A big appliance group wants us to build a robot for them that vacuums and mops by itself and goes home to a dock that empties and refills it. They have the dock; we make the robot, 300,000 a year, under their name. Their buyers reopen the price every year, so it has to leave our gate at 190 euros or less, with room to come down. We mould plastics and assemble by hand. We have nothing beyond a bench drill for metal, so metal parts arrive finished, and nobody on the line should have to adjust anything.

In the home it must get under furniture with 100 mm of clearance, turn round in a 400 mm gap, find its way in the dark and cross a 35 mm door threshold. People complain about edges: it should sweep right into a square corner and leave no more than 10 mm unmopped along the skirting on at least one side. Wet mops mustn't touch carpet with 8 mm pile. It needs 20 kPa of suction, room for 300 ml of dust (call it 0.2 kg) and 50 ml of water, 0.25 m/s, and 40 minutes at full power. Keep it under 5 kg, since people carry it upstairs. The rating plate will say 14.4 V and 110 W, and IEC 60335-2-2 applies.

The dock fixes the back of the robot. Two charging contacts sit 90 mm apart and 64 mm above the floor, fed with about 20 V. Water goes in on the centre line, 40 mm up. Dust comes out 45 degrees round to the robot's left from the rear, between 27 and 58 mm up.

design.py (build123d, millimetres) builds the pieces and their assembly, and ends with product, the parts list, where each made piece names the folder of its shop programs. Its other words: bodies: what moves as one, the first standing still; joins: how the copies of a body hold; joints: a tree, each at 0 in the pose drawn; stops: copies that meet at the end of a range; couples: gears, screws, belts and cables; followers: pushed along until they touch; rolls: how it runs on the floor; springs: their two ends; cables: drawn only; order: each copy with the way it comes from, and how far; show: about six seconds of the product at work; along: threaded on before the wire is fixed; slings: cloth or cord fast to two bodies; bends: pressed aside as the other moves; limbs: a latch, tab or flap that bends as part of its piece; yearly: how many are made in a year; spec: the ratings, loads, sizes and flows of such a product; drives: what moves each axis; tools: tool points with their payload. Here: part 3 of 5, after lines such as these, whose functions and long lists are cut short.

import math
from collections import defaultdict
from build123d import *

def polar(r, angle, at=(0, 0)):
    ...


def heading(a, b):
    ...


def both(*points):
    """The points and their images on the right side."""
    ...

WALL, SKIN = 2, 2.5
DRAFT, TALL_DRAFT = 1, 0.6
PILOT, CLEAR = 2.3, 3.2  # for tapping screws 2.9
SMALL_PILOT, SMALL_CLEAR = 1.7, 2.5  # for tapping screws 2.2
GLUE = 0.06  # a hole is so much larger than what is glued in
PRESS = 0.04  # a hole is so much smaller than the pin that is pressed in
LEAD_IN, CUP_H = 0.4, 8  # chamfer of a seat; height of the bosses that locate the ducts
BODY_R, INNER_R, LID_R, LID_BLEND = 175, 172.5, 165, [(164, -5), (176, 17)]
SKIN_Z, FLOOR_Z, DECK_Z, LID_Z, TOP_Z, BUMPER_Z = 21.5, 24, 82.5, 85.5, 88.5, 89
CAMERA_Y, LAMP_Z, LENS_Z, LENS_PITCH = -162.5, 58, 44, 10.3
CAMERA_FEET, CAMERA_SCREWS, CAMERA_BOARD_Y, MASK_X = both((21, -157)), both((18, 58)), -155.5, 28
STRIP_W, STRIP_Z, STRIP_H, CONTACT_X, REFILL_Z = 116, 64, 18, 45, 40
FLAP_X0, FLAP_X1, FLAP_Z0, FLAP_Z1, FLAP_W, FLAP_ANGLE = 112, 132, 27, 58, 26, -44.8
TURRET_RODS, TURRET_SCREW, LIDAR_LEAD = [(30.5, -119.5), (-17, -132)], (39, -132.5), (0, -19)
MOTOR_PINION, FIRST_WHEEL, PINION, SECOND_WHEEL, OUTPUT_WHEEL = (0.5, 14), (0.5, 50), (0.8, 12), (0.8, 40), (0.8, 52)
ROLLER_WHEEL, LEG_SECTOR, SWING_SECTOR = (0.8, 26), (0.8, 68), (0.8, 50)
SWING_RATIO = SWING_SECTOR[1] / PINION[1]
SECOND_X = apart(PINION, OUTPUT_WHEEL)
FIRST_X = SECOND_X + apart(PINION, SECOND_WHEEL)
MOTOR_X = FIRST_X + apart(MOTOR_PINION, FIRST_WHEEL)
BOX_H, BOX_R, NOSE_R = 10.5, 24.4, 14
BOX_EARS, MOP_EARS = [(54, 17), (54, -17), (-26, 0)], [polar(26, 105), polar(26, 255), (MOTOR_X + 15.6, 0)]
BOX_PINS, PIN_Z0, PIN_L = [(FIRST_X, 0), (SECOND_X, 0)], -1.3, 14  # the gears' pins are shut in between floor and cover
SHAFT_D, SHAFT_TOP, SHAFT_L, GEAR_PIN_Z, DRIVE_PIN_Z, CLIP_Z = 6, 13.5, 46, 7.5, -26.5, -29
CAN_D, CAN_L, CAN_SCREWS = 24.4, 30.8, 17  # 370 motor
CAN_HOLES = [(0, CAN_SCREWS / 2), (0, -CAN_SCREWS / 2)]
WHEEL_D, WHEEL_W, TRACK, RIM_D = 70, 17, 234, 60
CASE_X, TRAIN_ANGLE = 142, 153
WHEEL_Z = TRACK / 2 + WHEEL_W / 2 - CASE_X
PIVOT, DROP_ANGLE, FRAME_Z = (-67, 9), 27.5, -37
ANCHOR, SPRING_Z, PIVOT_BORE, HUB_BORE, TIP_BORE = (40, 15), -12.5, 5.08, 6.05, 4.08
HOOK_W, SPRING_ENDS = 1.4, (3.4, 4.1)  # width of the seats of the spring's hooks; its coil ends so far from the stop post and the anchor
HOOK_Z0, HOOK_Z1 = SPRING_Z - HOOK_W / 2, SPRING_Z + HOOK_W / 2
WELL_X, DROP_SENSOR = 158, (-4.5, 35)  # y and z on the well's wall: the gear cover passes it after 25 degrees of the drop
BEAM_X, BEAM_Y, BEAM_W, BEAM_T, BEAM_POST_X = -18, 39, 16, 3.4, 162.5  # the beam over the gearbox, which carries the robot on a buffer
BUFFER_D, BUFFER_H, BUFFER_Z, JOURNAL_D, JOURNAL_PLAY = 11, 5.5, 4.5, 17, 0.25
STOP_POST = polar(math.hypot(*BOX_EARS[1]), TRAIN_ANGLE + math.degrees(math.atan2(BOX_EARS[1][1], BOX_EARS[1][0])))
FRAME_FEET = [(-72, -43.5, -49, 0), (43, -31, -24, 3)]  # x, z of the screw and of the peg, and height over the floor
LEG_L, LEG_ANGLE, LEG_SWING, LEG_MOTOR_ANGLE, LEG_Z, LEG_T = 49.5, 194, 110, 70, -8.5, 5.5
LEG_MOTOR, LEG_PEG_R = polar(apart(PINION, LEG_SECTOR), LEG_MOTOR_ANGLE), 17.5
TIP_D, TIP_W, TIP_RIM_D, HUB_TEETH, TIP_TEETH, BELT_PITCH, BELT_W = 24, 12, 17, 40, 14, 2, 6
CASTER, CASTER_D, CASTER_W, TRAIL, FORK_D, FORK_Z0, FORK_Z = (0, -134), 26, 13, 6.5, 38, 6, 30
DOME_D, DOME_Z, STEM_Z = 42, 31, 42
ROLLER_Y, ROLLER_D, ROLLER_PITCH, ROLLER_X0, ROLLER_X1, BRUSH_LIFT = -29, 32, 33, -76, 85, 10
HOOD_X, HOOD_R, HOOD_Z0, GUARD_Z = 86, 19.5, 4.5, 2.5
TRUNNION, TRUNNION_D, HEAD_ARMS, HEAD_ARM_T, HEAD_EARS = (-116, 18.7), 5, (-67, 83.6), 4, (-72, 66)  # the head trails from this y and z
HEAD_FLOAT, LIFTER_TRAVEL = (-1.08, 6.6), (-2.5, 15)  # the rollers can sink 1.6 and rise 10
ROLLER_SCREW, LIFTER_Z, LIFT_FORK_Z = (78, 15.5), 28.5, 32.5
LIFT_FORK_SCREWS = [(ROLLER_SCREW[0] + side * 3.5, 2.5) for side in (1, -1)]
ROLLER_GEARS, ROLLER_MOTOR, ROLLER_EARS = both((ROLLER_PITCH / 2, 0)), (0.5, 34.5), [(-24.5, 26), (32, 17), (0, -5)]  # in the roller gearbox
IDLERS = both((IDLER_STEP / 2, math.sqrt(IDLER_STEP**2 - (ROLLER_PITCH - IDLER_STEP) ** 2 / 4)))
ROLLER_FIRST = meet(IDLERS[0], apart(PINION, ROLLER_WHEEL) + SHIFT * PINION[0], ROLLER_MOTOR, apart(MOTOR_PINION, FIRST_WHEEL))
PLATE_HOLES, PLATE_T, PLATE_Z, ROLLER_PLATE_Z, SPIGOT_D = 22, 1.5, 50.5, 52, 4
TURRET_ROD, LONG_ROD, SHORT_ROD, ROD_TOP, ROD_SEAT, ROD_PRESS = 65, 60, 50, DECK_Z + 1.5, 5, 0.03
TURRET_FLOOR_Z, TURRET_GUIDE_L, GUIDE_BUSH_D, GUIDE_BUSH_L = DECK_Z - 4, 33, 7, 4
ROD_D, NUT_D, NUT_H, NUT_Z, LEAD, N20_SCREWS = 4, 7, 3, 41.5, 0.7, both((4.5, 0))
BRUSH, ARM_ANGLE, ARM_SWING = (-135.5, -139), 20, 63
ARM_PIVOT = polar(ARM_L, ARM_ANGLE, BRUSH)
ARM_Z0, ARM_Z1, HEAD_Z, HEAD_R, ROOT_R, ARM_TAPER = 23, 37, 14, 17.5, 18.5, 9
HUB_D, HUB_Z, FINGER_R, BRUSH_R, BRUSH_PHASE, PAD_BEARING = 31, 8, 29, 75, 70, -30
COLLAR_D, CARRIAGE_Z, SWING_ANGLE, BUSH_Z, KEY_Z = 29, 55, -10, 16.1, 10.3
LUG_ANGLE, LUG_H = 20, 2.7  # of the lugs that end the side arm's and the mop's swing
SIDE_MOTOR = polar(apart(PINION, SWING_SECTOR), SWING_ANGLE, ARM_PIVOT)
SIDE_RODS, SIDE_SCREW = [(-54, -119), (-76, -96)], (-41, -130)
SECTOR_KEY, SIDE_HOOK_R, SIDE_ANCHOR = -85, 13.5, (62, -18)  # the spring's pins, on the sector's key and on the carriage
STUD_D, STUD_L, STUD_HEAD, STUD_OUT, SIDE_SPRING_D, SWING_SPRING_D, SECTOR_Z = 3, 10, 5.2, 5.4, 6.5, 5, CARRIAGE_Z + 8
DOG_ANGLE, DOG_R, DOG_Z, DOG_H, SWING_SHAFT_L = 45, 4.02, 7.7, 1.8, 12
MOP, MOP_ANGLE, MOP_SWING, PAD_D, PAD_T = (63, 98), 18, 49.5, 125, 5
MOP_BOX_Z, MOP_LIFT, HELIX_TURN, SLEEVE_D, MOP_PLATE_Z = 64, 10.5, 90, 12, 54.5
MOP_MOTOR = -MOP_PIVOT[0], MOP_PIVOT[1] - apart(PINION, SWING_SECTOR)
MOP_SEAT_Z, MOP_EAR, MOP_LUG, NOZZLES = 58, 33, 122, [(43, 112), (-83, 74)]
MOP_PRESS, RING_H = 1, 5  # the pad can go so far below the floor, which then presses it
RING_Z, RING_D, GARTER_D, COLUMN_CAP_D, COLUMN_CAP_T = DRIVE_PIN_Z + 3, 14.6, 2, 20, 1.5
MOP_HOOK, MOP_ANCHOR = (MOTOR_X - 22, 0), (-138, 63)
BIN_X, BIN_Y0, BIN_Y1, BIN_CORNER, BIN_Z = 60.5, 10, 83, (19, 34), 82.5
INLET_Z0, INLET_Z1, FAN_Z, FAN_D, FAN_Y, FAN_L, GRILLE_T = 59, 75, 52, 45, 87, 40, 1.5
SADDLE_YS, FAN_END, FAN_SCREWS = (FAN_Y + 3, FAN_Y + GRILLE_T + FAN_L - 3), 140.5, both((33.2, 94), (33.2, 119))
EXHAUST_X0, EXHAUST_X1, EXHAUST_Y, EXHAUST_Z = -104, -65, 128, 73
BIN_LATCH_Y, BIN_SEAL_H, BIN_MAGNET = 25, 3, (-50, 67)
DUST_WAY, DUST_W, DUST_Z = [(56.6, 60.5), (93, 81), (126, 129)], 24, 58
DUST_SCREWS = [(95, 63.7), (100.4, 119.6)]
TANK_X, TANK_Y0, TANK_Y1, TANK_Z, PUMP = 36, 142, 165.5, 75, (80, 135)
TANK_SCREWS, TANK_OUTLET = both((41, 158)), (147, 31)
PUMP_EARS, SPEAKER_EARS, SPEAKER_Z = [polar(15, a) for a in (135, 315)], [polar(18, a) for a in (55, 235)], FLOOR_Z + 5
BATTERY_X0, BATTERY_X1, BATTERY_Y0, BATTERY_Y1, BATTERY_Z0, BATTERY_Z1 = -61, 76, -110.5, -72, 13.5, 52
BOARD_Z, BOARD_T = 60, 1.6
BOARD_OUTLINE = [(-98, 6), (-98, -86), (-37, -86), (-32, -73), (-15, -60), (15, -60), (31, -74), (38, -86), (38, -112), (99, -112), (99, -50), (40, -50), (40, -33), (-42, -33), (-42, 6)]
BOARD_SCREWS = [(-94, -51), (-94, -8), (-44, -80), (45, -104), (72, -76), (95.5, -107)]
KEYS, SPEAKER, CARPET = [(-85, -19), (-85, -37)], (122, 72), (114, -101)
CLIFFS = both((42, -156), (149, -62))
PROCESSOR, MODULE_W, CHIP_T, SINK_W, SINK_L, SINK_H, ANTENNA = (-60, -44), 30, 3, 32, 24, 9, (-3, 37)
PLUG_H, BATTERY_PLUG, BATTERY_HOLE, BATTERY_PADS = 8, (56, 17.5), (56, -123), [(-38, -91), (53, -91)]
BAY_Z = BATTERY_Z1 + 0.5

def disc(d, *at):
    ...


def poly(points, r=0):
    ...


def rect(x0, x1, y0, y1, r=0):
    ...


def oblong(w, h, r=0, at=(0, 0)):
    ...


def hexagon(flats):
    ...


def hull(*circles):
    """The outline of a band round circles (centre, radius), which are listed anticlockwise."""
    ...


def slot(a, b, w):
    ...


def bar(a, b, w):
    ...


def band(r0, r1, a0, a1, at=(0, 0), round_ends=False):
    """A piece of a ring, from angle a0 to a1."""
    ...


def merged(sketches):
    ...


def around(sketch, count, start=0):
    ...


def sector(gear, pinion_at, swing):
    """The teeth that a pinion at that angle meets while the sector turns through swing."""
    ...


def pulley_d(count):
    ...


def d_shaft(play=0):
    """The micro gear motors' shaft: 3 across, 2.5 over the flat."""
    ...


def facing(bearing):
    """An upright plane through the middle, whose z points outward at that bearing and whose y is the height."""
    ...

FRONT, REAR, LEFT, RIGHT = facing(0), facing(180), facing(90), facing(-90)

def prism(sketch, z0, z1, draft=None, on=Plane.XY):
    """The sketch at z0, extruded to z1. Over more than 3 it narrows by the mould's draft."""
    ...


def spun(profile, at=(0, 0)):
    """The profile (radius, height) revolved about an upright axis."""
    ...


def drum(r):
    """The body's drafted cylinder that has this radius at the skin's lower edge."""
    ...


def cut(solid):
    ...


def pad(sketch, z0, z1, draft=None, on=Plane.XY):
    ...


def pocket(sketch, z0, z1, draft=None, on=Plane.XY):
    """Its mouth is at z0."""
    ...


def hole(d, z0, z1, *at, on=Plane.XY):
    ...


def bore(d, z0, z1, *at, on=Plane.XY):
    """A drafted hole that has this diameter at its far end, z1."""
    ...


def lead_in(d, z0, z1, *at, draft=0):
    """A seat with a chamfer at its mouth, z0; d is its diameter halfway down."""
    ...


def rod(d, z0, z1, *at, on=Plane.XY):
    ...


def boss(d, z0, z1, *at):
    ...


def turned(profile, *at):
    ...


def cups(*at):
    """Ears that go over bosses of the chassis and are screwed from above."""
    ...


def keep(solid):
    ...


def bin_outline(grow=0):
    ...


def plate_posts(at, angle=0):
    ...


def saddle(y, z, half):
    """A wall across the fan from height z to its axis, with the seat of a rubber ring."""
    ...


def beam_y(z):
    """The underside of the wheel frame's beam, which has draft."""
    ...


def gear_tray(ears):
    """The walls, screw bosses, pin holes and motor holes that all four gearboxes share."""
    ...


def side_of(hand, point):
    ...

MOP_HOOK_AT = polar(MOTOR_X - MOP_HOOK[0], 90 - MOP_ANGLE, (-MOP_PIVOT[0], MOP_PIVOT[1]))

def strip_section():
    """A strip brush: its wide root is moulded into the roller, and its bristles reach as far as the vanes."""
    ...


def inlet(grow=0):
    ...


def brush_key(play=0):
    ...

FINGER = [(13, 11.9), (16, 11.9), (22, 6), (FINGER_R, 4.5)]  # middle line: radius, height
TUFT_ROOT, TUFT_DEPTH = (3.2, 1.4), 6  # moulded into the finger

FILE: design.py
TUFT = [(FINGER_R, 3, 6), (FINGER_R + 14, 1, 2.7), (FINGER_R + 28, 0, 1.2), (BRUSH_R, 0, 0.7)]  # radius, underside, top


def finger_tip(angle=0):
    """A plane on the finger's end, whose z points out along the finger."""
    (r0, z0), (r1, z1) = FINGER[-2:]
    return Plane((*polar(r1, angle), z1), x_dir=(*polar(1, angle + 90), 0), z_dir=(*polar(r1 - r0, angle), z1 - z0))


def make_brush_hub():
    r, top = HUB_D / 2, HEAD_Z - 0.4
    finger = poly([(x, z + side * 1.7) for side in (1, -1) for x, z in FINGER[::side]])
    with BuildPart() as hub:
        turned([(0, HUB_Z), (8, HUB_Z), (12, HUB_Z + 1), (14.5, HUB_Z + 2.5), (r, HUB_Z + 3.9), (r, top), (0, top)])
        for k in range(3):
            pad(finger, -2.6, 2.6, 0, facing(120 * k))
            pocket(oblong(*TUFT_ROOT, 0.5), 0.5, -TUFT_DEPTH, 0, finger_tip(120 * k))
        rod(13, top, BUSH_Z - 1.2)
        pocket(Rot(Z=ARM_ANGLE - BRUSH_PHASE) * brush_key(0.05), BUSH_Z - 1.2, KEY_Z)
        hole(9.3, HUB_Z, KEY_Z)  # for the washer, which the screw clamps to the spindle
    return hub.part


def carriage_point(point):
    return point[0] - ARM_PIVOT[0], point[1] - ARM_PIVOT[1]

def make_side_carriage():
    main, second, screw, motor = (carriage_point(p) for p in (*SIDE_RODS, SIDE_SCREW, SIDE_MOTOR))
    top, screws = CARRIAGE_Z + WALL, [polar(x, SWING_ANGLE + 90, motor) for x, _ in N20_SCREWS]
    with BuildPart() as carriage:
        pad(hull(((0, 0), COLLAR_D / 2 + 2.2), (motor, 9), (main, 4.7), (second, 4.7)), CARRIAGE_Z, top)
        pad(slot(main, screw, 9) + slot(screw, SIDE_ANCHOR, 6), CARRIAGE_Z, CARRIAGE_Z + NUT_H + 1.5)
        boss(7, CARRIAGE_Z, SECTOR_Z, SIDE_ANCHOR)
        lead_in(STUD_D - PRESS, SECTOR_Z, CARRIAGE_Z + 1.5, SIDE_ANCHOR)
        pad(bar(polar(15.5, 30), polar(3, 125, main), 2.4), CARRIAGE_Z, CARRIAGE_Z - 12.5)  # rib
        boss(COLLAR_D + 4.4, CARRIAGE_Z, ARM_Z1 + 0.2)
        boss(9, CARRIAGE_Z, FLOOR_Z + 9, main)
        boss(9, CARRIAGE_Z, CARRIAGE_Z - 5, second)
        boss(11, CARRIAGE_Z, CARRIAGE_Z + NUT_H + 1.5, screw)
        bore(COLLAR_D - 0.2, ARM_Z1 + 0.2, top)
        lug = 180 + ARM_ANGLE
        pocket(band(13, 18, lug - ARM_SWING - LUG_ANGLE / 2 - 0.1, lug + LUG_ANGLE / 2 + 0.1), ARM_Z1 + 0.2, ARM_Z1 + 3.2, 0)  # its ends stop the arm
        bore(ROD_D + 0.15, CARRIAGE_Z + NUT_H + 1.5, FLOOR_Z + 9, main)
        bore(ROD_D + 0.25, top, CARRIAGE_Z - 5, second)
        lead_in(NUT_D - 2 * PRESS, CARRIAGE_Z + NUT_H + 1.5, CARRIAGE_Z + 1.5, screw)
        hole(5, CARRIAGE_Z + 1.5, CARRIAGE_Z, screw)
        pocket(Pos(*motor) * Rot(Z=SWING_ANGLE) * oblong(10.3, 12.3), CARRIAGE_Z, top - PLATE_T)
        hole(4.2, top, CARRIAGE_Z, motor)
        hole(1.8, top, CARRIAGE_Z, *screws)
    return carriage.part


def make_side_sector():
    low, top, stud = CARRIAGE_Z + WALL + 0.2, SECTOR_Z, polar(SIDE_HOOK_R, SECTOR_KEY)
    with BuildPart() as gear:
        pad(sector(SWING_SECTOR, SWING_ANGLE - ARM_ANGLE, -ARM_SWING) + disc(COLLAR_D + 4), top - 4, top, 0)
        rod(COLLAR_D + 4, top - 4, low)
        bore(COLLAR_D - 0.5, low, top)
        pad(bar(stud, polar(15, SECTOR_KEY), 5.8) + disc(5.8, stud), top, top - 4.6)  # the key, which carries the spring's pin
        lead_in(STUD_D - PRESS, top, top - 4.6, stud)
    return gear.part


# Mops


def mop_case(swings):
    seat, motor, low = MOP_SEAT_Z - MOP_BOX_Z, (MOTOR_X, 0), RING_Z - COLUMN_CAP_T
    with BuildPart() as case:
        if swings:
            pad(Pos(*motor) * sector(SWING_SECTOR, MOP_ANGLE, MOP_SWING), -WALL, seat, 0)
            lug = MOP_LUG + MOP_ANGLE + 90
            pad(band(COLLAR_D / 2 - 0.5, COLLAR_D / 2 + 1.8, lug, lug + LUG_ANGLE, motor), seat, seat - LUG_H)
            boss(7, -WALL, seat, MOP_HOOK)
        else:
            pad(slot((-MOP_EAR, 0), (-20, 0), 8), -WALL, 0)
            hole(CLEAR, 0, -WALL, (-MOP_EAR, 0))
        boss(COLLAR_D + 4, -WALL, seat, motor)
        boss(COLLAR_D, seat, seat - 12, motor)  # journal round the motor
        boss(COLUMN_CAP_D + 3.5, -WALL, low)  # the column
        gear_tray(MOP_EARS)
        bore(CAN_D + 0.4, seat - 12, -WALL, motor)
        lead_in(10 - PRESS, 0, -3)  # bearing MR106
        hole(8.6, -3, -4.5)
        rib = rect(7, 10, -0.7, 0.7)  # it stands in the friction ring's gap
        pocket(disc(18.3) - rib, RING_Z + RING_H - 1.3, -4.5, TALL_DRAFT)
        pocket(disc(19.4) - rib, RING_Z + RING_H - 1.3, RING_Z + RING_H + 0.2)
        bore(19.4, RING_Z, RING_Z + RING_H - 1.3)
        lead_in(COLUMN_CAP_D - 2 * PRESS, low, RING_Z)  # shear joint of the cap, as it is after welding
        if swings:
            lead_in(STUD_D - PRESS, seat, seat + 4.8, MOP_HOOK)
    return case.part


def make_fixed_mop_case():
    return mop_case(False)


def make_swinging_mop_case():
    return mop_case(True)


def make_friction_ring():
    """A garter spring of 2 N draws it shut, so it brakes the sleeve with about 20 N mm through 0.3 of wear; lifting a wet pad takes 8."""
    with BuildPart() as ring:
        rod(RING_D, 0, RING_H)
        rod(19, RING_H - 1.5, RING_H)
        pocket(disc(SLEEVE_D - 2 * PRESS) + rect(0, 10, -1.7, 1.7), RING_H, 0, 0)
    return ring.part


def make_column_cap():
    with BuildPart() as cap:
        pad(disc(COLUMN_CAP_D) - disc(SLEEVE_D + 0.6), 0, COLUMN_CAP_T)
    return cap.part


def lift_sleeve(hand):
    """The shaft's cross pin lies near the top of two helical slots; a quarter turn back lifts the sleeve."""
    pin_z, top, reach = MOP_BOX_Z + DRIVE_PIN_Z, MOP_BOX_Z + DRIVE_PIN_Z + MOP_LIFT + 0.8, math.sin(math.radians(HELIX_TURN / 2))
    tracks = [[(hand * r * reach, pin_z), (-hand * r * reach, pin_z - MOP_LIFT)] for r in (2.9, 4.9)]
    beyond = math.sin(math.radians(HELIX_TURN * (0.5 + MOP_PRESS / MOP_LIFT)))
    ends = [(hand * r * beyond, pin_z + MOP_PRESS) for r in (2.9, 4.9)]
    helix = merged([*(slot(*track, 2.5) for track in tracks), *(slot(a, b, 2.4) for a, b in zip(*tracks)), slot(*ends, 2.3)])
    with BuildPart() as sleeve:
        rod(SLEEVE_D, PAD_T + 13, top)
        pad(hexagon(9), PAD_T + 3, PAD_T + 13, 0)
        bore(SHAFT_D + 0.1, top, MOP_BOX_Z + SHAFT_TOP - SHAFT_L - MOP_LIFT - 0.5)
        hole(6 + GLUE, PAD_T + 3, PAD_T + 5)
        bore(4, PAD_T + 5, PAD_T + 13.5)
        for on in (FRONT, REAR):
            pocket(helix, SLEEVE_D / 2 + 0.5, 0.7, 0, on)
    return sleeve.part


def make_left_lift_sleeve():
    return lift_sleeve(1)


def make_right_lift_sleeve():
    return lift_sleeve(-1)


def make_mop_holder():
    top = PAD_T + SKIN
    with BuildPart() as holder:
        pad(disc(PAD_D - 5), PAD_T, top, DRAFT)
        pad(disc(PAD_D - 6) - disc(PAD_D - 10) + around(rect(0, PAD_D / 2 - 4, -0.7, 0.7), 8), top, top + 1.2, 5)  # rim and ribs
        boss(15, top, PAD_T + 12)
        pocket(hexagon(9.3), PAD_T + 12, PAD_T + 3, TALL_DRAFT)
        hole(6 + GLUE, PAD_T + 3, PAD_T + 1)
        pocket(around(band(22, 48, 9, 36), 8), top, PAD_T)  # the water drips through these
    return holder.part


def make_mop_pad():
    with BuildPart() as cloth:
        pad(disc(PAD_D) - disc(28), 0, PAD_T, 0)
    return cloth.part


# Bin, air and water

FILTER_Y0, FILTER_Y1, BIN_WALL = 70, 78, 2.2


def dust_port(grow=0):
    return rect(53 - grow, 65.7 + grow, FLAP_Z0 + 2 - grow, DUST_Z - 7 + 2 * grow, 2)


def make_dust_bin():
    with BuildPart() as box:
        pad(bin_outline(), BIN_Z, FLOOR_Z)
        chamfer(box.faces().sort_by(Axis.Z)[0].edges(), 1.3)  # leads it in past the gaskets
        pad(oblong(2 * BIN_X + 2, 12, 0, (0, BIN_LATCH_Y)), BIN_Z, BIN_Z - 8.5)  # catches of the lid
        ribs = merged(rect(side * x, side * 60, *ys) for side in (1, -1) for x, ys in ((43, (FILTER_Y0 - 1.9, FILTER_Y0 - 0.7)), (37, (FILTER_Y1 + 0.7, BIN_Y1))))
        pocket(bin_outline(-BIN_WALL) - ribs, BIN_Z, FLOOR_Z + BIN_WALL)  # the ribs hold the filter
        pocket(bin_outline(-BIN_WALL), BIN_Z, BIN_Z - BIN_SEAL_H - 0.7, TALL_DRAFT)
        pad(oblong(9, 3.6, 0, (BIN_MAGNET[0], BIN_Y0 + 3)), FLOOR_Z + BIN_WALL, BIN_MAGNET[1] + 5)
        hole(6 + GLUE, 1 - BIN_Y0, -BIN_Y0 - 2.2, BIN_MAGNET, on=FRONT)  # its magnet lets the fan run
        pocket(inlet(), 2 - BIN_Y0, -4 - BIN_Y0, on=FRONT)
        pocket(disc(34, (0, FAN_Z)), BIN_Y1 + 1, BIN_Y1 - 4, on=REAR)
        cut(prism(dust_port(2.5), BIN_X + 2, BIN_X - 14, TALL_DRAFT, LEFT) - prism(bin_outline(-1), BIN_Z, FLOOR_Z))  # the flap lies flush
        pocket(dust_port(), BIN_X + 2, BIN_X - 14, TALL_DRAFT, LEFT)
    return box.part


def make_bin_lid():
    grips, spigot, y = both((24, BIN_LATCH_Y + 6)), bin_outline(-BIN_WALL - 1.75), BIN_LATCH_Y
    with BuildPart() as lid:
        pad(bin_outline() + oblong(2 * BIN_X + 5.6, 14, 1, (0, y)), BIN_Z, BIN_Z + WALL)
        pad(spigot - (bin_outline(-BIN_WALL - 3.2) - rect(-60, 60, FILTER_Y0 + 1, FILTER_Y0 + 3)), BIN_Z, BIN_Z - BIN_SEAL_H - 0.5)  # its bar closes on the filter
        pad(merged(oblong(19.6, 25.6, 7.8, p) for p in grips), BIN_Z, BIN_Z - 10)
        pocket(merged(oblong(16, 22, 6, p) for p in grips), BIN_Z + WALL, BIN_Z - 8.2)  # for finger and thumb
        for side in (1, -1):  # latches: a finger lifts their ends once the bin is out
            pad(rect(side * (BIN_X + 1.15), side * (BIN_X + 2.55), y - 5, y + 5), BIN_Z, BIN_Z - 13, TALL_DRAFT)
            pad(poly([(side * (BIN_X + out), BIN_Z - down) for out, down in ((1.8, 8.7), (0.15, 8.7), (0.15, 9.2), (1.3, 11.3), (1.8, 11.3))]), -y - 4, -y + 4, 0, FRONT)
            pocket(rect(side * (BIN_X - 0.3), side * (BIN_X + 1.35), y - 4.4, y + 4.4), BIN_Z + WALL, BIN_Z - 8.7, TALL_DRAFT)
    return lid.part


def make_bin_seal():
    with BuildPart() as foam:
        pad(bin_outline(-BIN_WALL + 0.75) - bin_outline(-BIN_WALL - 1.75), 0, BIN_SEAL_H)
    return foam.part


def make_bin_flap():
    with BuildPart() as flap:
        pad(oblong(18.5, 28.5, 2), 0, 1)
    return flap.part


def dust_way(width, lead=0):
    start, knee, end = DUST_WAY
    start = polar(-lead, heading(start, knee), start)
    turn = heading(knee, end) - heading(start, knee)
    corner = [polar(side * width / 2 / math.cos(math.radians(turn / 2)), heading(start, knee) + turn / 2 + 90, knee) for side in (1, -1)]
    ends = [[polar(side * width / 2, way + 90, p) for side in (1, -1)] for p, way in ((start, heading(start, knee)), (polar(lead, heading(knee, end), end), heading(knee, end)))]
    return poly([ends[0][0], corner[0], ends[1][0], ends[1][1], corner[1], ends[0][1]])


def make_emptying_duct():
    with BuildPart() as duct:
        pad(dust_way(DUST_W), FLOOR_Z, DUST_Z)
        keep(drum(INNER_R - 1.2) + (drum(INNER_R - 0.3) & prism(disc(400), FLOOR_Z, FLAP_Z1 - 2.5, 0)))  # the flap's tab fills the step
        cups(*DUST_SCREWS)
        pocket(dust_way(DUST_W - 2 * WALL, 5), FLOOR_Z, DUST_Z - WALL)
    return duct.part


def make_port_gasket():
    with BuildPart() as foam:
        pad(rect(-DUST_W / 2 - 2, DUST_W / 2 + 2, 0.1, DUST_Z - FLOOR_Z + 2) - rect(WALL - DUST_W / 2, DUST_W / 2 - WALL, 0, DUST_Z - FLOOR_Z - WALL), 0, 4, 0)
    return foam.part


def make_fan_gasket():
    with BuildPart() as foam:
        pad(disc(44) - disc(34), 0, 4, 0)
    return foam.part


def make_fan_grille():
    """Slots of 3 keep fingers from the impeller while the bin is out."""
    with BuildPart() as grille:
        pad(disc(FAN_D), 0, GRILLE_T)
        pocket(merged(oblong(3, FAN_D, 0, (4.5 * k, 0)) for k in range(-3, 4)) & disc(34), GRILLE_T, 0)
    return grille.part


def make_fan_ring():
    r = FAN_D / 2
    with BuildPart() as ring:
        turned([(17, -1.5), (r + 3, -1.5), (r + 3, 1.6), (r + 1.6, 1.6), (r + 1.6, 4.4), (r + 3, 4.4), (r + 3, 6.5), (r, 6.5), (r, 0), (17, 0)])
    return ring.part


def exhaust_plan(inset=0):
    """From the hood's right side to the slots in the rear wall."""
    x0, x1, y0, y1, reach = EXHAUST_X0 + inset, EXHAUST_X1 - inset, EXHAUST_Y + inset, FAN_END - inset, 28 - 3 * inset
    return poly([(-reach, y0), (x0, y0), (x0, 170), (x1, 170), (x1, y1 + 5), (-38, y1), (-reach, y1)])


def make_fan_hood():
    top = FAN_Z + FAN_D / 2 + 6
    with BuildPart() as hood:
        pad(rect(-29.5, 29.5, FAN_Y - 1, FAN_END), FLOOR_Z, top)
        add(prism(exhaust_plan(), FLOOR_Z, EXHAUST_Z) & drum(INNER_R - 0.4))
        cups(*FAN_SCREWS)
        pocket(rect(-27.3, 27.3, FAN_Y - 6, FAN_END - WALL), FLOOR_Z, top - WALL)
        pocket(exhaust_plan(WALL), FLOOR_Z, EXHAUST_Z - WALL)
        pocket(oblong(7, 8, 0, (-44, EXHAUST_Y)), FLOOR_Z, FLOOR_Z + 5)  # for the fan's lead
        add([saddle(y, top - WALL, 27.5) for y in SADDLE_YS])
    return hood.part


def make_muffler():
    with BuildPart() as foam:
        pad(oblong(50, 48, 3), 0, 3)
    return foam.part


def tank_outline(grow=0):
    return rect(-TANK_X - grow, TANK_X + grow, TANK_Y0 - grow, TANK_Y1 + grow, 5 + grow)


def make_water_tank():
    with BuildPart() as tank:
        pad(tank_outline(), TANK_Z, FLOOR_Z + 0.3)
        pad(slot(*TANK_SCREWS, 8), TANK_Z, TANK_Z - WALL)
        pocket(tank_outline(-1.6), TANK_Z, FLOOR_Z + 1.9)
        hole(CLEAR, TANK_Z, TANK_Z - WALL, *TANK_SCREWS)
        hole(8 + GLUE, TANK_Y1 + 1, TANK_Y1 - 4, (0, REFILL_Z), on=REAR)
        hole(4 + GLUE, TANK_X + 1, TANK_X - 4, TANK_OUTLET, on=LEFT)
    return tank.part


def make_tank_lid():
    with BuildPart() as lid:
        pad(tank_outline(), TANK_Z, TANK_Z + 1.6)
        pad(tank_outline(-1.7) - tank_outline(-3), TANK_Z, TANK_Z - 2)
        hole(1.2, TANK_Z + 1.6, TANK_Z, (0, TANK_Y0 + 8))  # breather, under a membrane
    return lid.part


# Circuit boards


def make_main_board():
    with BuildPart() as board:
        pad(poly(BOARD_OUTLINE, 1.5) - disc(2.7, *BOARD_SCREWS), 0, BOARD_T)
    return board.part


def make_camera_board():
    with BuildPart() as board:
        pad(rect(-24, 24, LENS_Z - 6.5, LAMP_Z + 11.5, 1.5) - disc(2.7, *CAMERA_SCREWS), 0, BOARD_T)
    return board.part


def sink_section():
    return merged([rect(-SINK_W / 2, SINK_W / 2, 0, 3), *(rect(x - 1, x + 1, 3, SINK_H) for x in range(1 - SINK_W // 2, SINK_W // 2, 5))])


def make_heat_sink():
    with BuildPart() as sink:
        pad(sink_section(), 0, SINK_L, 0)
    return sink.part


# Bought parts


def plug(ways, pitch=2):
    """A board socket with its plug in it; the rib on one side keys it."""
    length, width = pitch * (ways + 1) - 0.1, 2.25 * pitch
    with BuildPart() as housing:
        pad(oblong(length, width), 0, PLUG_H - 2, 0)
        pad(oblong(length - 0.8, width - 1.2) + rect(-1, 1, -width / 2, 0), PLUG_H - 2, PLUG_H)
    return housing.part


def pan_screw(d, length, head, height, pointed):
    tip = [(0.1 * d, -length), (d / 2, 0.8 * d - length)] if pointed else [(0.38 * d, -length), (d / 2, 0.12 * d - length)]
    with BuildPart() as screw:
        turned([(0, -length), *tip, (d / 2, 0), (head / 2, 0), (head / 2, 0.5 * height), (0.32 * head, height), (0, height)])
        pocket(oblong(0.5 * head, 0.12 * head) + oblong(0.12 * head, 0.5 * head), height, 0.4 * height, 0)
    return screw.part


def dowel(d, length, edge=None):
    with BuildPart() as pin:
        rod(d, 0, length)
        chamfer(pin.edges().filter_by(GeomType.CIRCLE), edge or d / 10)
    return pin.part


def tube(inner, outer, length):
    with BuildPart() as ring:
        pad(disc(outer) - disc(inner), 0, length, 0)
    return ring.part


def bearing_rings(inner, outer, width):
    middle = inner + (outer - inner) / 3
    return tube(inner, middle, width), tube(middle + 0.06, outer, width)


def e_clip(groove, outer):
    with BuildPart() as clip:
        pad(disc(outer) - disc(groove) - poly([(0, -0.42 * groove), (outer, -0.6 * groove), (outer, 0.6 * groove), (0, 0.42 * groove)]), 0, 0.7)
    return clip.part


def can_motor(d, length, boss_d, boss_h, shaft_d, screws, thread, encoder=False):
    """The front lies on z = 0 and the shaft points up."""
    with BuildPart() as motor:
        turned([(0, -length), (d / 2, -length), (d / 2, -0.6), (d / 2 - 0.6, 0), (boss_d / 2, 0), (boss_d / 2, boss_h), (0, boss_h)])
        if encoder:
            rod(d - 4, -length, -length - 1.2)
            rod(12, -length - 1.2, -length - 3.3)
        else:
            rod(7, -length, -length - 1.5)
            pad(merged(oblong(0.5, 2, 0, p) for p in both((d / 2 - 4, 0))), -length, -length - 3)  # terminals
        hole(shaft_d + 0.06, boss_h, 2 - length)
        hole(thread, 0, -3.6, (0, screws / 2), (0, -screws / 2))
    return motor.part


def motor_shaft(d, inside, outside):
    with BuildPart() as shaft:
        rod(d, -inside, outside)
    return shaft.part


def micro_motor(gears=9):
    """N20 with its open gearbox of that length, and a Hall encoder behind."""
    end = -gears - 15
    with BuildPart() as motor:
        pad(oblong(12, 10), 0, -1.5)
        pad(oblong(12, 10), 1 - gears, -gears)
        rod(2, -1.5, 1 - gears, (4.9, -3.9), (-4.9, 3.9))
        rod(5.8, -5, 1 - gears, (-1.8, -1.8))
        rod(4, 0, 0.8)
        pad(disc(12) & oblong(13, 10), -gears, end, 0)
        pad(oblong(12, 10, 1), end, end - 1.2)
        rod(9, end - 1.2, end - 4)
        hole(3.06, 1, -1.5)
        hole(1.6, 0, -1.5, *N20_SCREWS)
    return motor.part


def micro_shaft(length, lead_screw=False):
    with BuildPart() as shaft:
        rod(6.6, -4.5, -1.7)
        rod(3, -1.7, 1)
        pad(disc(4) if lead_screw else d_shaft(), 1, length, 0)
    return shaft.part


def worm_motor():
    """The output stands on z = 0 and points up; the motor lies along x."""
    with BuildPart() as motor:
        pad(oblong(21, 12, 1), 0, -15, 0)
        pad(disc(15, (0, -7.5)) & oblong(12, 40), 10.5, 37, 0, LEFT)
        rod(9, 37, 40, (0, -7.5), on=LEFT)  # encoder
        rod(4, 0, 0.8)
        hole(3.06, 1, -1.6)
        hole(6.8, -1.6, -4.6)
        hole(2, 0, -4, *both((8.5, 0)))
    return motor.part


def timing_belt():
    def loop(grow):
        return hull(((0, 0), pulley_d(HUB_TEETH) / 2 + grow), ((LEG_L, 0), pulley_d(TIP_TEETH) / 2 + grow))

    with BuildPart() as belt:
        pad(loop(0.8) - loop(0.02), 0, BELT_W, 0)
    return belt.part


def lidar_base():
    with BuildPart() as base:
        rod(42, 0, 9)
        hole(8.06, 9, 2)
        hole(2, 0, 4, *both((15, 0)))
    return base.part


def lidar_head():
    with BuildPart() as head:
        rod(8, 2.1, 9.3)
        rod(38, 9.3, 22)
        hole(7, 20, 15, *both((5, 15.5)), on=FRONT)  # sender and receiver
    return head.part


def fan_case():
    """The inlet lies on z = 0, and the air leaves round the motor at the far end."""
    with BuildPart() as case:
        turned([(15, 0), (FAN_D / 2, 0), (FAN_D / 2, FAN_L), (20, FAN_L), (20, 9), (15, 3)])
        rod(27, 15, FAN_L - 1)
        pad(around(rect(10, 21, -0.7, 0.7), 7), 16, 30, 0)  # guide vanes
        hole(3.06, 15, 35)
    return case.part


def fan_impeller():
    with BuildPart() as impeller:
        turned([(0, 2), (3, 2), (7, 9), (18, 13), (18, 14.5), (1.5, 14.5), (1.5, 34.9), (0, 34.9)])
        add(prism(around(bar((4, 0), (15, 10), 0.8), 9), 4, 13.5, 0) & spun([(0, 4), (14.5, 4), (18, 9), (18, 14), (0, 14)]))
    return impeller.part


def block(w, h, length, r=1):
    with BuildPart() as part:
        pad(oblong(w, h, r), 0, length, 0)
    return part.part


def stepped(*steps):
    """A round part from z = 0 up, by (diameter, length); a last number is its bore."""
    with BuildPart() as part:
        z = 0
        for d, length in (s for s in steps if isinstance(s, tuple)):
            rod(d, z, z + length)
            z += length
        if not isinstance(steps[-1], tuple):
            hole(steps[-1], 0, z)
    return part.part


def hose_barb():
    with BuildPart() as barb:
        turned([(0.7, 0), (2, 0), (2, 2.5), (3, 2.5), (3, 3.3), (1.1, 3.3), (1.1, 5.8), (1.4, 5.8), (1, 8), (0.7, 8)])
    return barb.part


TURRET_SPRING_L = TURRET_FLOOR_Z - BAY_Z - WALL


def conical_spring():  # the room that its turns fill
    with BuildPart() as spring:
        turned([(11.8, 0), (12.5, 0), (5, TURRET_SPRING_L), (4.3, TURRET_SPRING_L)])
    return spring.part


def camera_lens():
    with BuildPart() as lens:
        pad(oblong(8.5, 8.5, 0.5), 0, 3)
        rod(7, 3, 6)
        pocket(disc(5), 6, 5.2, 40)
    return lens.part


PUMP_PORTS = [(-4.5, 16), (4.5, 37), (-4.5, 37)]  # the inlet and both outlets


def water_pump():
    with BuildPart() as pump:
        rod(21, 0, 42)
        pad(slot(*PUMP_EARS, 7) - disc(CLEAR, *PUMP_EARS), CUP_H, CUP_H + WALL)
        rod(2.8, 7, 15, *PUMP_PORTS, on=RIGHT)
    return pump.part


def speaker():
    with BuildPart() as basket:
        pad(disc(28) + slot(*SPEAKER_EARS, 6) - disc(SMALL_CLEAR, *SPEAKER_EARS), 0, 1.2)
        rod(26, 1.2, 2.5)
        rod(17, 2.5, 5)
    return basket.part


def bristle_strip():
    with BuildPart() as strip:
        pad(strip_section(), ROLLER_X0, ROLLER_X1, 0)
    return strip.part


def buffer():
    """It hangs under z = 0 by a stem with a barb."""
    with BuildPart() as rubber:
        turned([(0, -BUFFER_H), (BUFFER_D / 2 - 1, -BUFFER_H), (BUFFER_D / 2, 0), (2, 0), (2, 2.55), (2.6, 2.55), (1.2, 4.5), (0, 4.5)])
    return rubber.part


def garter_spring():  # the room that its turns fill
    with BuildPart() as spring:
        Torus((RING_D + GARTER_D) / 2 - PRESS / 2, GARTER_D / 2)
    return spring.part


def bristle_tuft():
    """Bristles that fan out from a finger's end to the floor."""
    root, tip = FINGER_R, BRUSH_R
    plan = merged([rect(root, root + 3, -2.3, 2.3), *(poly([(root + 1, 0.4 * k - 0.6), (tip, 2.2 * k - 0.95), (tip, 2.2 * k + 0.95), (root + 1, 0.4 * k + 0.6)]) for k in range(-4, 5))])
    side = poly([(r, low) for r, low, _ in TUFT] + [(r, top) for r, _, top in TUFT[::-1]])
    with BuildPart() as tuft:
        pad(plan, 0, 6, 0)
        keep(prism(side, -12, 12, 0, FRONT))
        pad(oblong(*TUFT_ROOT, 0.5), 0.5, -TUFT_DEPTH, 0, finger_tip())
    return tuft.part


def dust_filter():  # the pleats are drawn shut
    with BuildPart() as pleats:
        pad(bin_outline(-BIN_WALL + 0.4), BIN_Z, FLOOR_Z + BIN_WALL)
        keep(prism(rect(-60, 60, FILTER_Y0, FILTER_Y1), FLOOR_Z, BIN_Z - BIN_SEAL_H - 0.1, 0))
        pocket(merged(poly([(x - 1.7, FILTER_Y0), (x + 1.7, FILTER_Y0), (x, FILTER_Y1 - 2)]) for x in range(-36, 37, 4)), FLOOR_Z + 5, BIN_Z - 7, 0)
    return pleats.part


# Where each copy stands, what it moves with, and the order of assembly

places, bodies = defaultdict(list), defaultdict(list, frame=[])
order, joins, joints, couples, followers, stops, drives, springs = [], [], [], [], [], [], [], []
UP, DOWN, OVER = (0, 0, 1), (0, 0, -1), Rot(X=180)


def point(spot, *local):
    return [round(v, 3) for v in (spot * Pos(*(local or (0, 0, 0)))).position]


def direction(spot, local=UP):
    return [round(v, 5) for v in (spot * Pos(*local)).position - spot.position]


def copy(piece, body, spot):
    places[piece].append(spot)
    bodies[body].append(f"{piece}-{len(places[piece])}")
    return bodies[body][-1]


def put(steps, piece, body, *spots, way=UP, join=None):
    """Copies of a piece, which come from that way as the first of them sees it. join: (how, to which copy)."""
    names = [copy(piece, body, spot) for spot in spots]
    steps.append({"put": names, "from": direction(spots[0], way), "travel": 120} if steps else {"put": names})
    joins.extend([name, join[1], join[0]] for name in names if join)
    return names[0] if len(names) == 1 else names


def unit(steps, spot, fixed, moving, way=UP, turn=0):
    """The fixed and the moving part, (piece, body), of a bought unit."""
    names = [copy(*fixed, spot), copy(*moving, spot * Rot(Z=turn))]
    steps.append({"put": names, "from": direction(spot, way), "travel": 120} if steps else {"put": names})
    return names


def mount(steps, name, group, way):
    steps += [{"group": name, "steps": group}, {"put": [f"@{name}"], "from": list(way), "travel": 140}]


def spots(frame, z, points, flip=False):
    return [frame * Pos(x, y, z) * (OVER if flip else Rot()) for x, y in points]


def joint(name, on, spot, kind="hinge", axis=UP, **more):
    """Each joint moves the body of its own name."""
    joints.append({"name": name, "type": kind, "on": on, "moves": name, "at": point(spot), "axis": direction(spot, axis), **more})


def meshes(follower, driver, gears, between):
    couples.append({"follows": follower, "drive": driver, "ratio": -gears[1][1] / gears[0][1], "between": between})


def drive(name, by, rated, peak, speed, **more):
    drives.append({"joint": name, "by": by, "rated": rated, "peak": peak, "speed": speed, **more})


def clip(steps, piece, body, spot, way):
    name = copy(piece, body, spot)
    steps.append({"put": [name], "path": [[4.4 * v for v in direction(spot, (-1, 0, 0))], [60 * v for v in direction(spot, way)]]})


def ball_bearing(steps, size, spot, fixed, turning, seat=None, way=UP, how="press"):
    outer, inner = unit(steps, spot, (f"Bearing {size} outer ring", fixed), (f"Bearing {size} inner ring", turning), way)
    joins.extend([[outer, seat, how]] if seat else [])
    return inner


def along(a, b):
    return Plane(a, z_dir=Vector(b) - Vector(a)).location


def hook(steps, piece, body_a, a, body_b, b, way):
    name = put(steps, piece, "frame", along(a, b))
    steps[-1]["from"] = list(way)
    springs.append({"copy": name, "from": [body_a, list(a)], "to": [body_b, list(b)]})


WORLD = Location()


def gearbox(steps, name, body, at, case, motor_piece):
    """Three spur stages between a 370 motor and the output shaft, which is the body of that name."""
    mop = motor_piece == "Mop motor"
    first, second, rotor, motor_at = f"{name} first gear", f"{name} second gear", f"{name} rotor", at * Pos(MOTOR_X, 0, -WALL)
    inner = [ball_bearing(steps, "MR106" if mop else "686", at * Pos(Z=-3 if mop else -7.5), body, name, case, UP if mop else DOWN)]
    motor = unit(steps, motor_at, (motor_piece, body), (f"{motor_piece} shaft", rotor), DOWN)
    put(steps, "Motor screw", body, *spots(motor_at, WALL, CAN_HOLES))  # all motor screws have a patch of thread lock
    pinion = put(steps, "Motor pinion", rotor, at * Pos(MOTOR_X, 0, 0.5), join=("press", motor[1]))
    put(steps, "Gear pin", body, *spots(at, PIN_Z0, BOX_PINS), join=("press", case))
    a = put(steps, "First gear", first, at * Pos(X=FIRST_X))
    output = put(steps, "Mop output gear" if mop else "Output gear", name, at)
    pinned, covered = [], []
    shaft = put(pinned, "Output shaft", name, at)
    put(pinned, "Cross pin", name, at * Pos(0, 5, GEAR_PIN_Z) * Rot(X=90), join=("press", shaft))
    mount(steps, f"{name} shaft", pinned, direction(at))
    b = put(steps, "Mop second gear" if mop else "Second gear", second, at * Pos(X=SECOND_X))
    cover = put(covered, "Mop gear cover" if mop else "Gear cover", body, at)
    inner.append(ball_bearing(covered, "MR106", at * Pos(Z=BOX_H), body, name, cover, DOWN))
    mount(steps, f"{name} cover", covered, direction(at))
    put(steps, "Small screw", body, *spots(at, BOX_H + WALL, MOP_EARS if mop else BOX_EARS))
    joins.extend([ring, shaft, "press"] for ring in inner)
    for moving, x in ((name, 0), (second, SECOND_X), (first, FIRST_X), (rotor, MOTOR_X)):
        joint(moving, body, at * Pos(x, 0, BOX_H / 2))
    meshes(second, name, (PINION, OUTPUT_WHEEL), [b, output])
    meshes(first, second, (PINION, SECOND_WHEEL), [a, b])
    meshes(rotor, first, (MOTOR_PINION, FIRST_WHEEL), [pinion, a])
    return motor, shaft


def micro_drive(name, piece, shaft_piece, at, post_z, angle=0, down=False):
    """A micro gear motor on its plate, screwed to two posts of the chassis; its shaft is the body of that name."""
    steps, seat = [], Pos(*at, post_z) * Rot(Z=angle)
    face = seat * Pos(Z=PLATE_T) * OVER if down else seat
    put(steps, "Motor plate", "frame", seat)
    motor = unit(steps, face, (piece, "frame"), (shaft_piece, name), DOWN)
    put(steps, "Micro screw", "frame", *spots(face, PLATE_T, N20_SCREWS))
    mount(order, name, steps, UP)
    put(order, "Screw", "frame", *spots(seat, PLATE_T, plate_posts((0, 0))))
    joint(name, "frame", face)
    return motor


def lift(name, motor, nut, travel, at, sense=1, **more):
    joint(name, "frame", at, "slide", range=travel, **more)
    couples.append({"follows": f"{name} screw", "drive": name, "ratio": -sense * 360 / LEAD, "between": [motor[1], nut], "unit": True})
    drive(name, motor, 13, 26, 11, brake=True)  # 1000 rpm on M4 x 0.7, which locks itself; the peak is at the bridge's 0.15 A


def swing(steps, name, on, motor, face, wheel, travel):
    """The motor's dog and the loose pinion that meshes with the sector of the body of that name."""
    rotor, loose, turns = f"{name} rotor", f"{name} pinion", sorted(-v * SWING_RATIO for v in travel)
    bushed = []
    pinion = put(bushed, "Loose pinion", loose, face)
    put(bushed, "Pinion bush", loose, face * Pos(Z=DOG_Z - 6.1), way=DOWN, join=("press", pinion))
    mount(steps, loose, bushed, direction(face))
    dog = put(steps, "Drive dog", rotor, face, join=("glue", motor[1]))  # the flat drives; a press would go through the motor's gears
    joint(loose, on, face * Pos(Z=5), range=turns)
    next(j for j in joints if j["name"] == rotor)["range"] = turns
    followers.append({"joint": loose, "between": [pinion, dog], "toward": -1})
    meshes(name, loose, (SWING_SECTOR, PINION), [wheel, pinion])
    drive(rotor, motor, 0.15, 0.25, 180)  # 0.6 N m at the sector; the peak is at the bridge's 0.15 A
    return turns


def swing_spring(steps, piece, body_a, a, body_b, b, z, clear=STUD_D):
    """It is hooked over two grooved pins, under their heads; its coils keep clear of this diameter round each."""
    ends = (*polar(clear / 2, heading(a, b), a), z), (*polar(clear / 2, heading(b, a), b), z)
    hook(steps, piece, body_a, ends[0], body_b, ends[1], (*polar(1, heading(a, b) - 90), 0))

def fit_chassis():
    chassis = put(order, "Chassis", "frame", WORLD)
    pressed = "press", chassis
    put(order, "Infrared sensor", "frame", *spots(WORLD, SKIN_Z + 1, CLIFFS), join=pressed)
    put(order, "Carpet sensor", "frame", Pos(*CARPET, SKIN_Z - 2), join=("glue", chassis))
    put(order, "Speaker", "frame", Pos(*SPEAKER, SPEAKER_Z))
    put(order, "Small screw", "frame", *spots(Pos(*SPEAKER), SPEAKER_Z + 1.2, SPEAKER_EARS))
    put(order, "Hose barb", "frame", *spots(WORLD, SKIN_Z, NOZZLES), join=pressed)
    put(order, "Turret rod", "frame", Pos(*TURRET_RODS[0], ROD_TOP - TURRET_ROD), join=pressed)
    put(order, "Long guide rod", "frame", *spots(WORLD, ROD_TOP - LONG_ROD, SIDE_RODS), join=pressed)
    put(order, "Short guide rod", "frame", Pos(*TURRET_RODS[1], ROD_TOP - SHORT_ROD), join=pressed)
    put(order, "Spring stud", "frame", Pos(*MOP_ANCHOR, MOP_SEAT_Z), join=pressed)
    put(order, "Battery pad", "frame", *spots(WORLD, BATTERY_Z1 - 0.6, BATTERY_PADS), way=DOWN, join=("glue", chassis))
    steps, at = [], Pos(*CASTER)
    axle = at * Plane((0, TRAIL, CASTER_D / 2), x_dir=(0, 1, 0), z_dir=(1, 0, 0)).location
    fork = put(steps, "Caster fork", "caster", at)
    put(steps, "Caster stem", "caster", at * Pos(Z=FORK_Z - WALL) * OVER, join=("press", fork))
    put(steps, "Caster wheel", "caster wheel", axle, way=(0, -1, 0))
    put(steps, "Caster axle", "caster", axle * Pos(Z=-10), join=("press", fork))  # its knurl bites into the cheek that it enters by, and isn't drawn
    mount(order, "caster", steps, DOWN)
    clip(order, "Small clip", "caster", at * Pos(Z=STEM_Z + 0.12) * Rot(Z=90), UP)
    joint("caster", "frame", at * Pos(Z=DOME_Z + 5))
    joint("caster wheel", "caster", axle)


def fit_wheel(side, hand):
    arm, wheel, lever, tip, leg_rotor = (f"{side} {name}" for name in ("suspension", "wheel", "leg", "leg wheel", "leg rotor"))
    level = Plane((hand * CASE_X, 0, WHEEL_D / 2), x_dir=(0, 1, 0), z_dir=(hand, 0, 0)).location
    train, folded, inward = level * Rot(Z=hand * TRAIN_ANGLE), level * Rot(Z=hand * LEG_ANGLE), direction(level, DOWN)
    pivot, tip_at = level * Pos(*side_of(hand, PIVOT)), folded * Pos(X=LEG_L)
    leg_motor_at = level * Pos(*side_of(hand, LEG_MOTOR)) * Rot(Z=hand * (LEG_MOTOR_ANGLE - 90)) * OVER
    steps, legged, tipped, shod, framed = [], [], [], [], []
    case = put(steps, f"{side.title()} swing arm", arm, train)
    motor, shaft = gearbox(steps, wheel, arm, train, case, "Wheel motor")
    leg_motor = unit(steps, leg_motor_at, ("Leg motor", arm), ("Leg motor shaft", leg_rotor), DOWN)
    put(steps, "Leg motor screw", arm, *spots(leg_motor_at, WALL, both((8.5, 0))))
    pinion = put(steps, "Swing pinion", leg_rotor, leg_motor_at * Pos(Z=2.8), join=("glue", leg_motor[1]))
    tip_hub = put(tipped, "Tip hub", tip, tip_at)
    put(tipped, "Tip tyre", tip, tip_at * Pos(Z=WHEEL_Z - TIP_W / 2), way=DOWN, join=("press", tip_hub))
    blade = put(legged, f"{side.title()} leg", lever, folded)
    mount(legged, tip, tipped, inward)
    put(legged, "Tip pin", lever, tip_at * Pos(Z=WHEEL_Z - TIP_W - 0.15) * OVER, join=("press", blade))
    mount(steps, lever, legged, inward)
    belt = copy("Belt", lever, folded * Pos(Z=WHEEL_Z + 0.8))
    steps.append({"put": [belt], "in_place": "wound"})  # looped over the tip wheel
    put(steps, "Wheel pin", wheel, train * Pos(0, 6, DRIVE_PIN_Z) * Rot(X=90), way=(0, 0, hand), join=("press", shaft))
    hub = put(shod, "Wheel hub", wheel, train)
    put(shod, "Tyre", wheel, train * Pos(Z=WHEEL_Z - WHEEL_W / 2), way=DOWN, join=("press", hub))
    mount(steps, wheel, shod, inward)
    clip(steps, "Large clip", wheel, train * Pos(Z=CLIP_Z - 0.72), DOWN)
    frame, anchor = put(framed, f"{side.title()} wheel frame", "frame", level), level * Pos(*side_of(hand, ANCHOR), HOOK_Z1)
    upright = Pos(hand * (CASE_X + BUFFER_Z), BEAM_X, WHEEL_D / 2 + beam_y(BUFFER_Z))
    rubber = put(framed, "Buffer", "frame", upright, way=DOWN, join=("snap", frame))
    put(framed, "Washer", "frame", anchor)  # keeps the spring's hook on
    put(framed, "Small screw", "frame", anchor * Pos(Z=0.8))
    mount(steps, f"{side} wheel frame", framed, inward)
    put(steps, "Pivot pin", "frame", pivot, join=("press", frame))
    clip(steps, "Small clip", "frame", pivot * Pos(Z=FRAME_Z - SKIN - 0.82) * Rot(Z=180), DOWN)
    pull = heading(STOP_POST, ANCHOR)
    ends = [point(level, *side_of(hand, p), SPRING_Z) for p in (polar(SPRING_ENDS[0], pull, STOP_POST), polar(-SPRING_ENDS[1], pull, ANCHOR))]
    hook(steps, "Wheel spring", arm, ends[0], "frame", ends[1], UP)
    steps[-1] = {"put": steps[-1]["put"], "path": [[0, *polar(7.9, pull - 90)], [0, *polar(120, pull)]]}  # from behind, under the beam
    mount(order, f"{side} wheel module", steps, UP)
    put(order, "Screw", "frame", *(Pos(hand * (CASE_X + z), x, SKIN_Z + height) * OVER for x, z, _, height in FRAME_FEET))
    put(order, "Screw", "frame", Pos(hand * BEAM_POST_X, BEAM_X, WHEEL_D / 2 + 2 * BEAM_Y + BEAM_T - beam_y(BEAM_POST_X - CASE_X)))
    eye = Plane((hand * WELL_X, *DROP_SENSOR), x_dir=(0, 1, 0), z_dir=(hand, 0, 0)).location
    put(order, "Infrared sensor", "frame", eye, way=(0, hand, 0), join=("glue", "Chassis-1"))
    joint(arm, "frame", pivot * Pos(Z=-14), axis=(0, 0, -hand), range=[0, DROP_ANGLE], lifted=True)
    joint(lever, arm, level * Pos(Z=LEG_Z + LEG_T / 2), axis=(0, 0, hand), range=[0, LEG_SWING], lifted=True)
    joint(leg_rotor, arm, leg_motor_at, axis=(0, 0, -hand))
    joint(tip, lever, tip_at * Pos(Z=WHEEL_Z))
    stops.extend({"joint": arm, "at": end, "between": [case, other]} for end, other in ((0, rubber), (DROP_ANGLE, frame)))
    stops.extend({"joint": lever, "at": end, "between": [blade, case]} for end in (0, LEG_SWING))
    meshes(leg_rotor, lever, (PINION, LEG_SECTOR), [pinion, blade])
    couples.append({"follows": tip, "drive": wheel, "between": [tip_hub, hub], "belt": belt})
    drive(wheel, motor, 0.42, 1.4, 520)  # 10 mN m and 4500 rpm through 51.6 : 1; the peak is at the bridge's 1.65 A
    drive(lever, leg_motor, 1.25, 2.4, 32, brake=True)  # 0.25 N m and 30 rpm through 5.67 : 1; the peak is at the bridge's 0.5 A


def mesh_phase(at_a, gear_a, phase_a, at_b, gear_b):
    """The angle of a tooth of gear b that meshes with gear a."""
    line = heading(at_a, at_b)
    return line + 180 + 180 / gear_b[1] - (phase_a - line) * gear_a[1] / gear_b[1]


def fit_rollers():
    body, steps, nutted, at = "roller head", [], [], Plane((HOOD_X + WALL, ROLLER_Y, ROLLER_D / 2), x_dir=(0, 1, 0), z_dir=(1, 0, 0)).location
    rear_idler = mesh_phase(ROLLER_FIRST, PINION, 0, IDLERS[0], ROLLER_WHEEL)
    idler_phases = rear_idler, mesh_phase(IDLERS[0], ROLLER_WHEEL, rear_idler, IDLERS[1], ROLLER_WHEEL)
    rotor_at = at * Pos(*ROLLER_MOTOR, -WALL)
    case = put(steps, "Roller gearbox", body, at)
    motor = unit(steps, rotor_at, ("Roller motor", body), ("Roller motor shaft", "roller rotor"), DOWN)
    put(steps, "Roller motor screw", body, *spots(at, 0, [polar(8, a, ROLLER_MOTOR) for a in (90, 270)]))
    pinion_phase = mesh_phase(ROLLER_FIRST, FIRST_WHEEL, 180 / FIRST_WHEEL[1], ROLLER_MOTOR, MOTOR_PINION)
    pinion = put(steps, "Roller pinion", "roller rotor", rotor_at * Pos(Z=2.5) * Rot(Z=pinion_phase), join=("press", motor[1]))
    put(steps, "Gear pin", body, *spots(at, PIN_Z0, [ROLLER_FIRST, *IDLERS]), join=("press", case))
    first = put(steps, "First gear", "roller first gear", at * Pos(*ROLLER_FIRST))
    idlers, axes = [], []
    for end, centre, idler_at, phase in zip(("rear", "front"), ROLLER_GEARS, IDLERS, idler_phases):
        roller, idler = f"{end} roller", f"{end} idler"
        axes.append(at * Pos(*centre) * Rot(Z=mesh_phase(idler_at, ROLLER_WHEEL, phase, centre, ROLLER_WHEEL)))
        ring = ball_bearing(steps, "6700", axes[-1], body, roller, case, how="glue")
        gear = put(steps, "Roller gear", roller, axes[-1], join=("press", ring))
        idlers.append(put(steps, "Idler", idler, at * Pos(*idler_at) * Rot(Z=phase)))
        joint(roller, body, axes[-1])
        joint(idler, body, at * Pos(*idler_at, BOX_H / 2))
        meshes(*((idler, roller) if end == "rear" else (roller, idler)), (ROLLER_WHEEL, ROLLER_WHEEL), [idlers[-1], gear][:: 1 if end == "rear" else -1])
    put(steps, "Roller gear cover", body, at)
    put(steps, "Small screw", body, *spots(at, BOX_H + WALL, ROLLER_EARS))
    hood = put(steps, "Roller hood", body, WORLD, way=(-1, 0, 0), join=("weld", case))
    bellows = put(steps, "Bellows", "frame", WORLD)
    put(steps, "Suction duct", "frame", WORLD, join=("glue", bellows))
    mount(order, "roller module", steps, DOWN)
    lifter = put(nutted, "Lifter", "roller lift", Pos(*ROLLER_SCREW))
    nut = put(nutted, "Long lead screw nut", "roller lift", Pos(*ROLLER_SCREW, LIFTER_Z), join=("press", lifter))
    mount(order, "lifter", nutted, UP)
    fork = put(order, "Lift fork", body, Pos(Z=LIFT_FORK_Z))
    put(order, "Small screw", body, *spots(WORLD, LIFT_FORK_Z + PLATE_T, LIFT_FORK_SCREWS))
    lift("roller lift", micro_drive("roller lift screw", "Long lift motor", "Long lead screw", ROLLER_SCREW, ROLLER_PLATE_Z, down=True), nut, list(LIFTER_TRAVEL), Pos(*ROLLER_SCREW, LIFTER_Z), -1)
    joint(body, "frame", Pos(HEAD_ARMS[1] - 4.5, *TRUNNION), axis=(1, 0, 0), range=list(HEAD_FLOAT))
    stops.append({"joint": body, "at": HEAD_FLOAT[1], "between": [hood, "Chassis-1"]})
    followers.append({"joint": body, "between": [fork, lifter], "toward": -1})
    joint("roller first gear", body, at * Pos(*ROLLER_FIRST, BOX_H / 2))
    joint("roller rotor", body, rotor_at)
    meshes("front idler", "rear idler", (ROLLER_WHEEL, ROLLER_WHEEL), idlers[::-1])
    meshes("roller first gear", "rear idler", (PINION, ROLLER_WHEEL), [first, idlers[0]])
    meshes("roller rotor", "roller first gear", (MOTOR_PINION, FIRST_WHEEL), [pinion, first])
    drive("rear roller", motor, 0.08, 0.12, 7200)  # 12 mN m and 9500 rpm through 7.7 : 1; the peak is at 1.65 A
    return [axis * Pos(Z=-HOOD_X - WALL) for axis in axes]


def fit_mop(side, hand):
    spin, sleeve_body, body, steps, braked = f"{side} mop", f"{side} mop lift", "frame" if hand > 0 else "mop swing", [], []
    floor = Pos(hand * MOP[0], MOP[1]) * Rot(Z=hand * MOP_ANGLE - 90)
    at = floor * Pos(Z=MOP_BOX_Z)
    case = put(steps, "Fixed mop case" if hand > 0 else "Swinging mop case", body, at)
    motor, shaft = gearbox(steps, spin, body, at, case, "Mop motor")
    ring = put(braked, "Friction ring", body, at * Pos(Z=RING_Z))
    braked.append({"put": [copy("Garter spring", body, at * Pos(Z=RING_Z + 2))], "in_place": "wound"})  # stretched over the ring, and shut in with it
    mount(steps, f"{side} friction ring", braked, DOWN)
    put(steps, "Column cap", body, at * Pos(Z=RING_Z - COLUMN_CAP_T), way=DOWN, join=("weld", case))
    sleeve_at = floor * Rot(Z=-hand * HELIX_TURN / 2)
    sleeve = put(steps, f"{side.title()} lift sleeve", sleeve_body, sleeve_at, way=DOWN)
    put(steps, "Mop pin", spin, at * Pos(0, 5, DRIVE_PIN_Z) * Rot(X=90), join=("press", shaft))  # the slots are open, so it holds by its own spring
    put(steps, "Magnet", sleeve_body, sleeve_at * Pos(Z=PAD_T + 3), way=DOWN, join=("glue", sleeve))
    if hand < 0:
        swing_motor = micro_drive("mop swing rotor", "Swing motor", "Swing motor shaft", MOP_MOTOR, MOP_PLATE_Z)
        put(steps, "Spring stud", body, at * Pos(*MOP_HOOK, MOP_SEAT_Z - MOP_BOX_Z - STUD_OUT) * OVER, join=("press", case))
        joint(body, "frame", at * Pos(MOTOR_X, 0, -12), range=[0, MOP_SWING])
        stops.extend({"joint": body, "at": end, "between": [case, "Chassis-1"]} for end in (0, MOP_SWING))
        swing(order, body, "frame", swing_motor, Pos(*MOP_MOTOR, MOP_PLATE_Z), case, (0, MOP_SWING))
    mount(order, f"{side} mop module", steps, UP)
    if hand > 0:
        put(order, "Screw", body, at * Pos(X=-MOP_EAR))
    else:
        swing_spring(order, "Mop spring", body, MOP_HOOK_AT, "frame", MOP_ANCHOR, MOP_SEAT_Z - STUD_OUT / 2)
    # The floor ends this range at 0; off the floor the pad goes MOP_PRESS further
    joint(sleeve_body, spin, at * Pos(Z=DRIVE_PIN_Z), "screw", pitch=hand * MOP_LIFT * 360 / HELIX_TURN, range=sorted((0, hand * HELIX_TURN)), holds_by=[ring, sleeve])
    drive(spin, motor, 0.29, 0.7, 1100)  # 7 mN m and 9500 rpm through 51.6 : 1; the peak is at 1.65 A
    return sleeve_at, sleeve_body
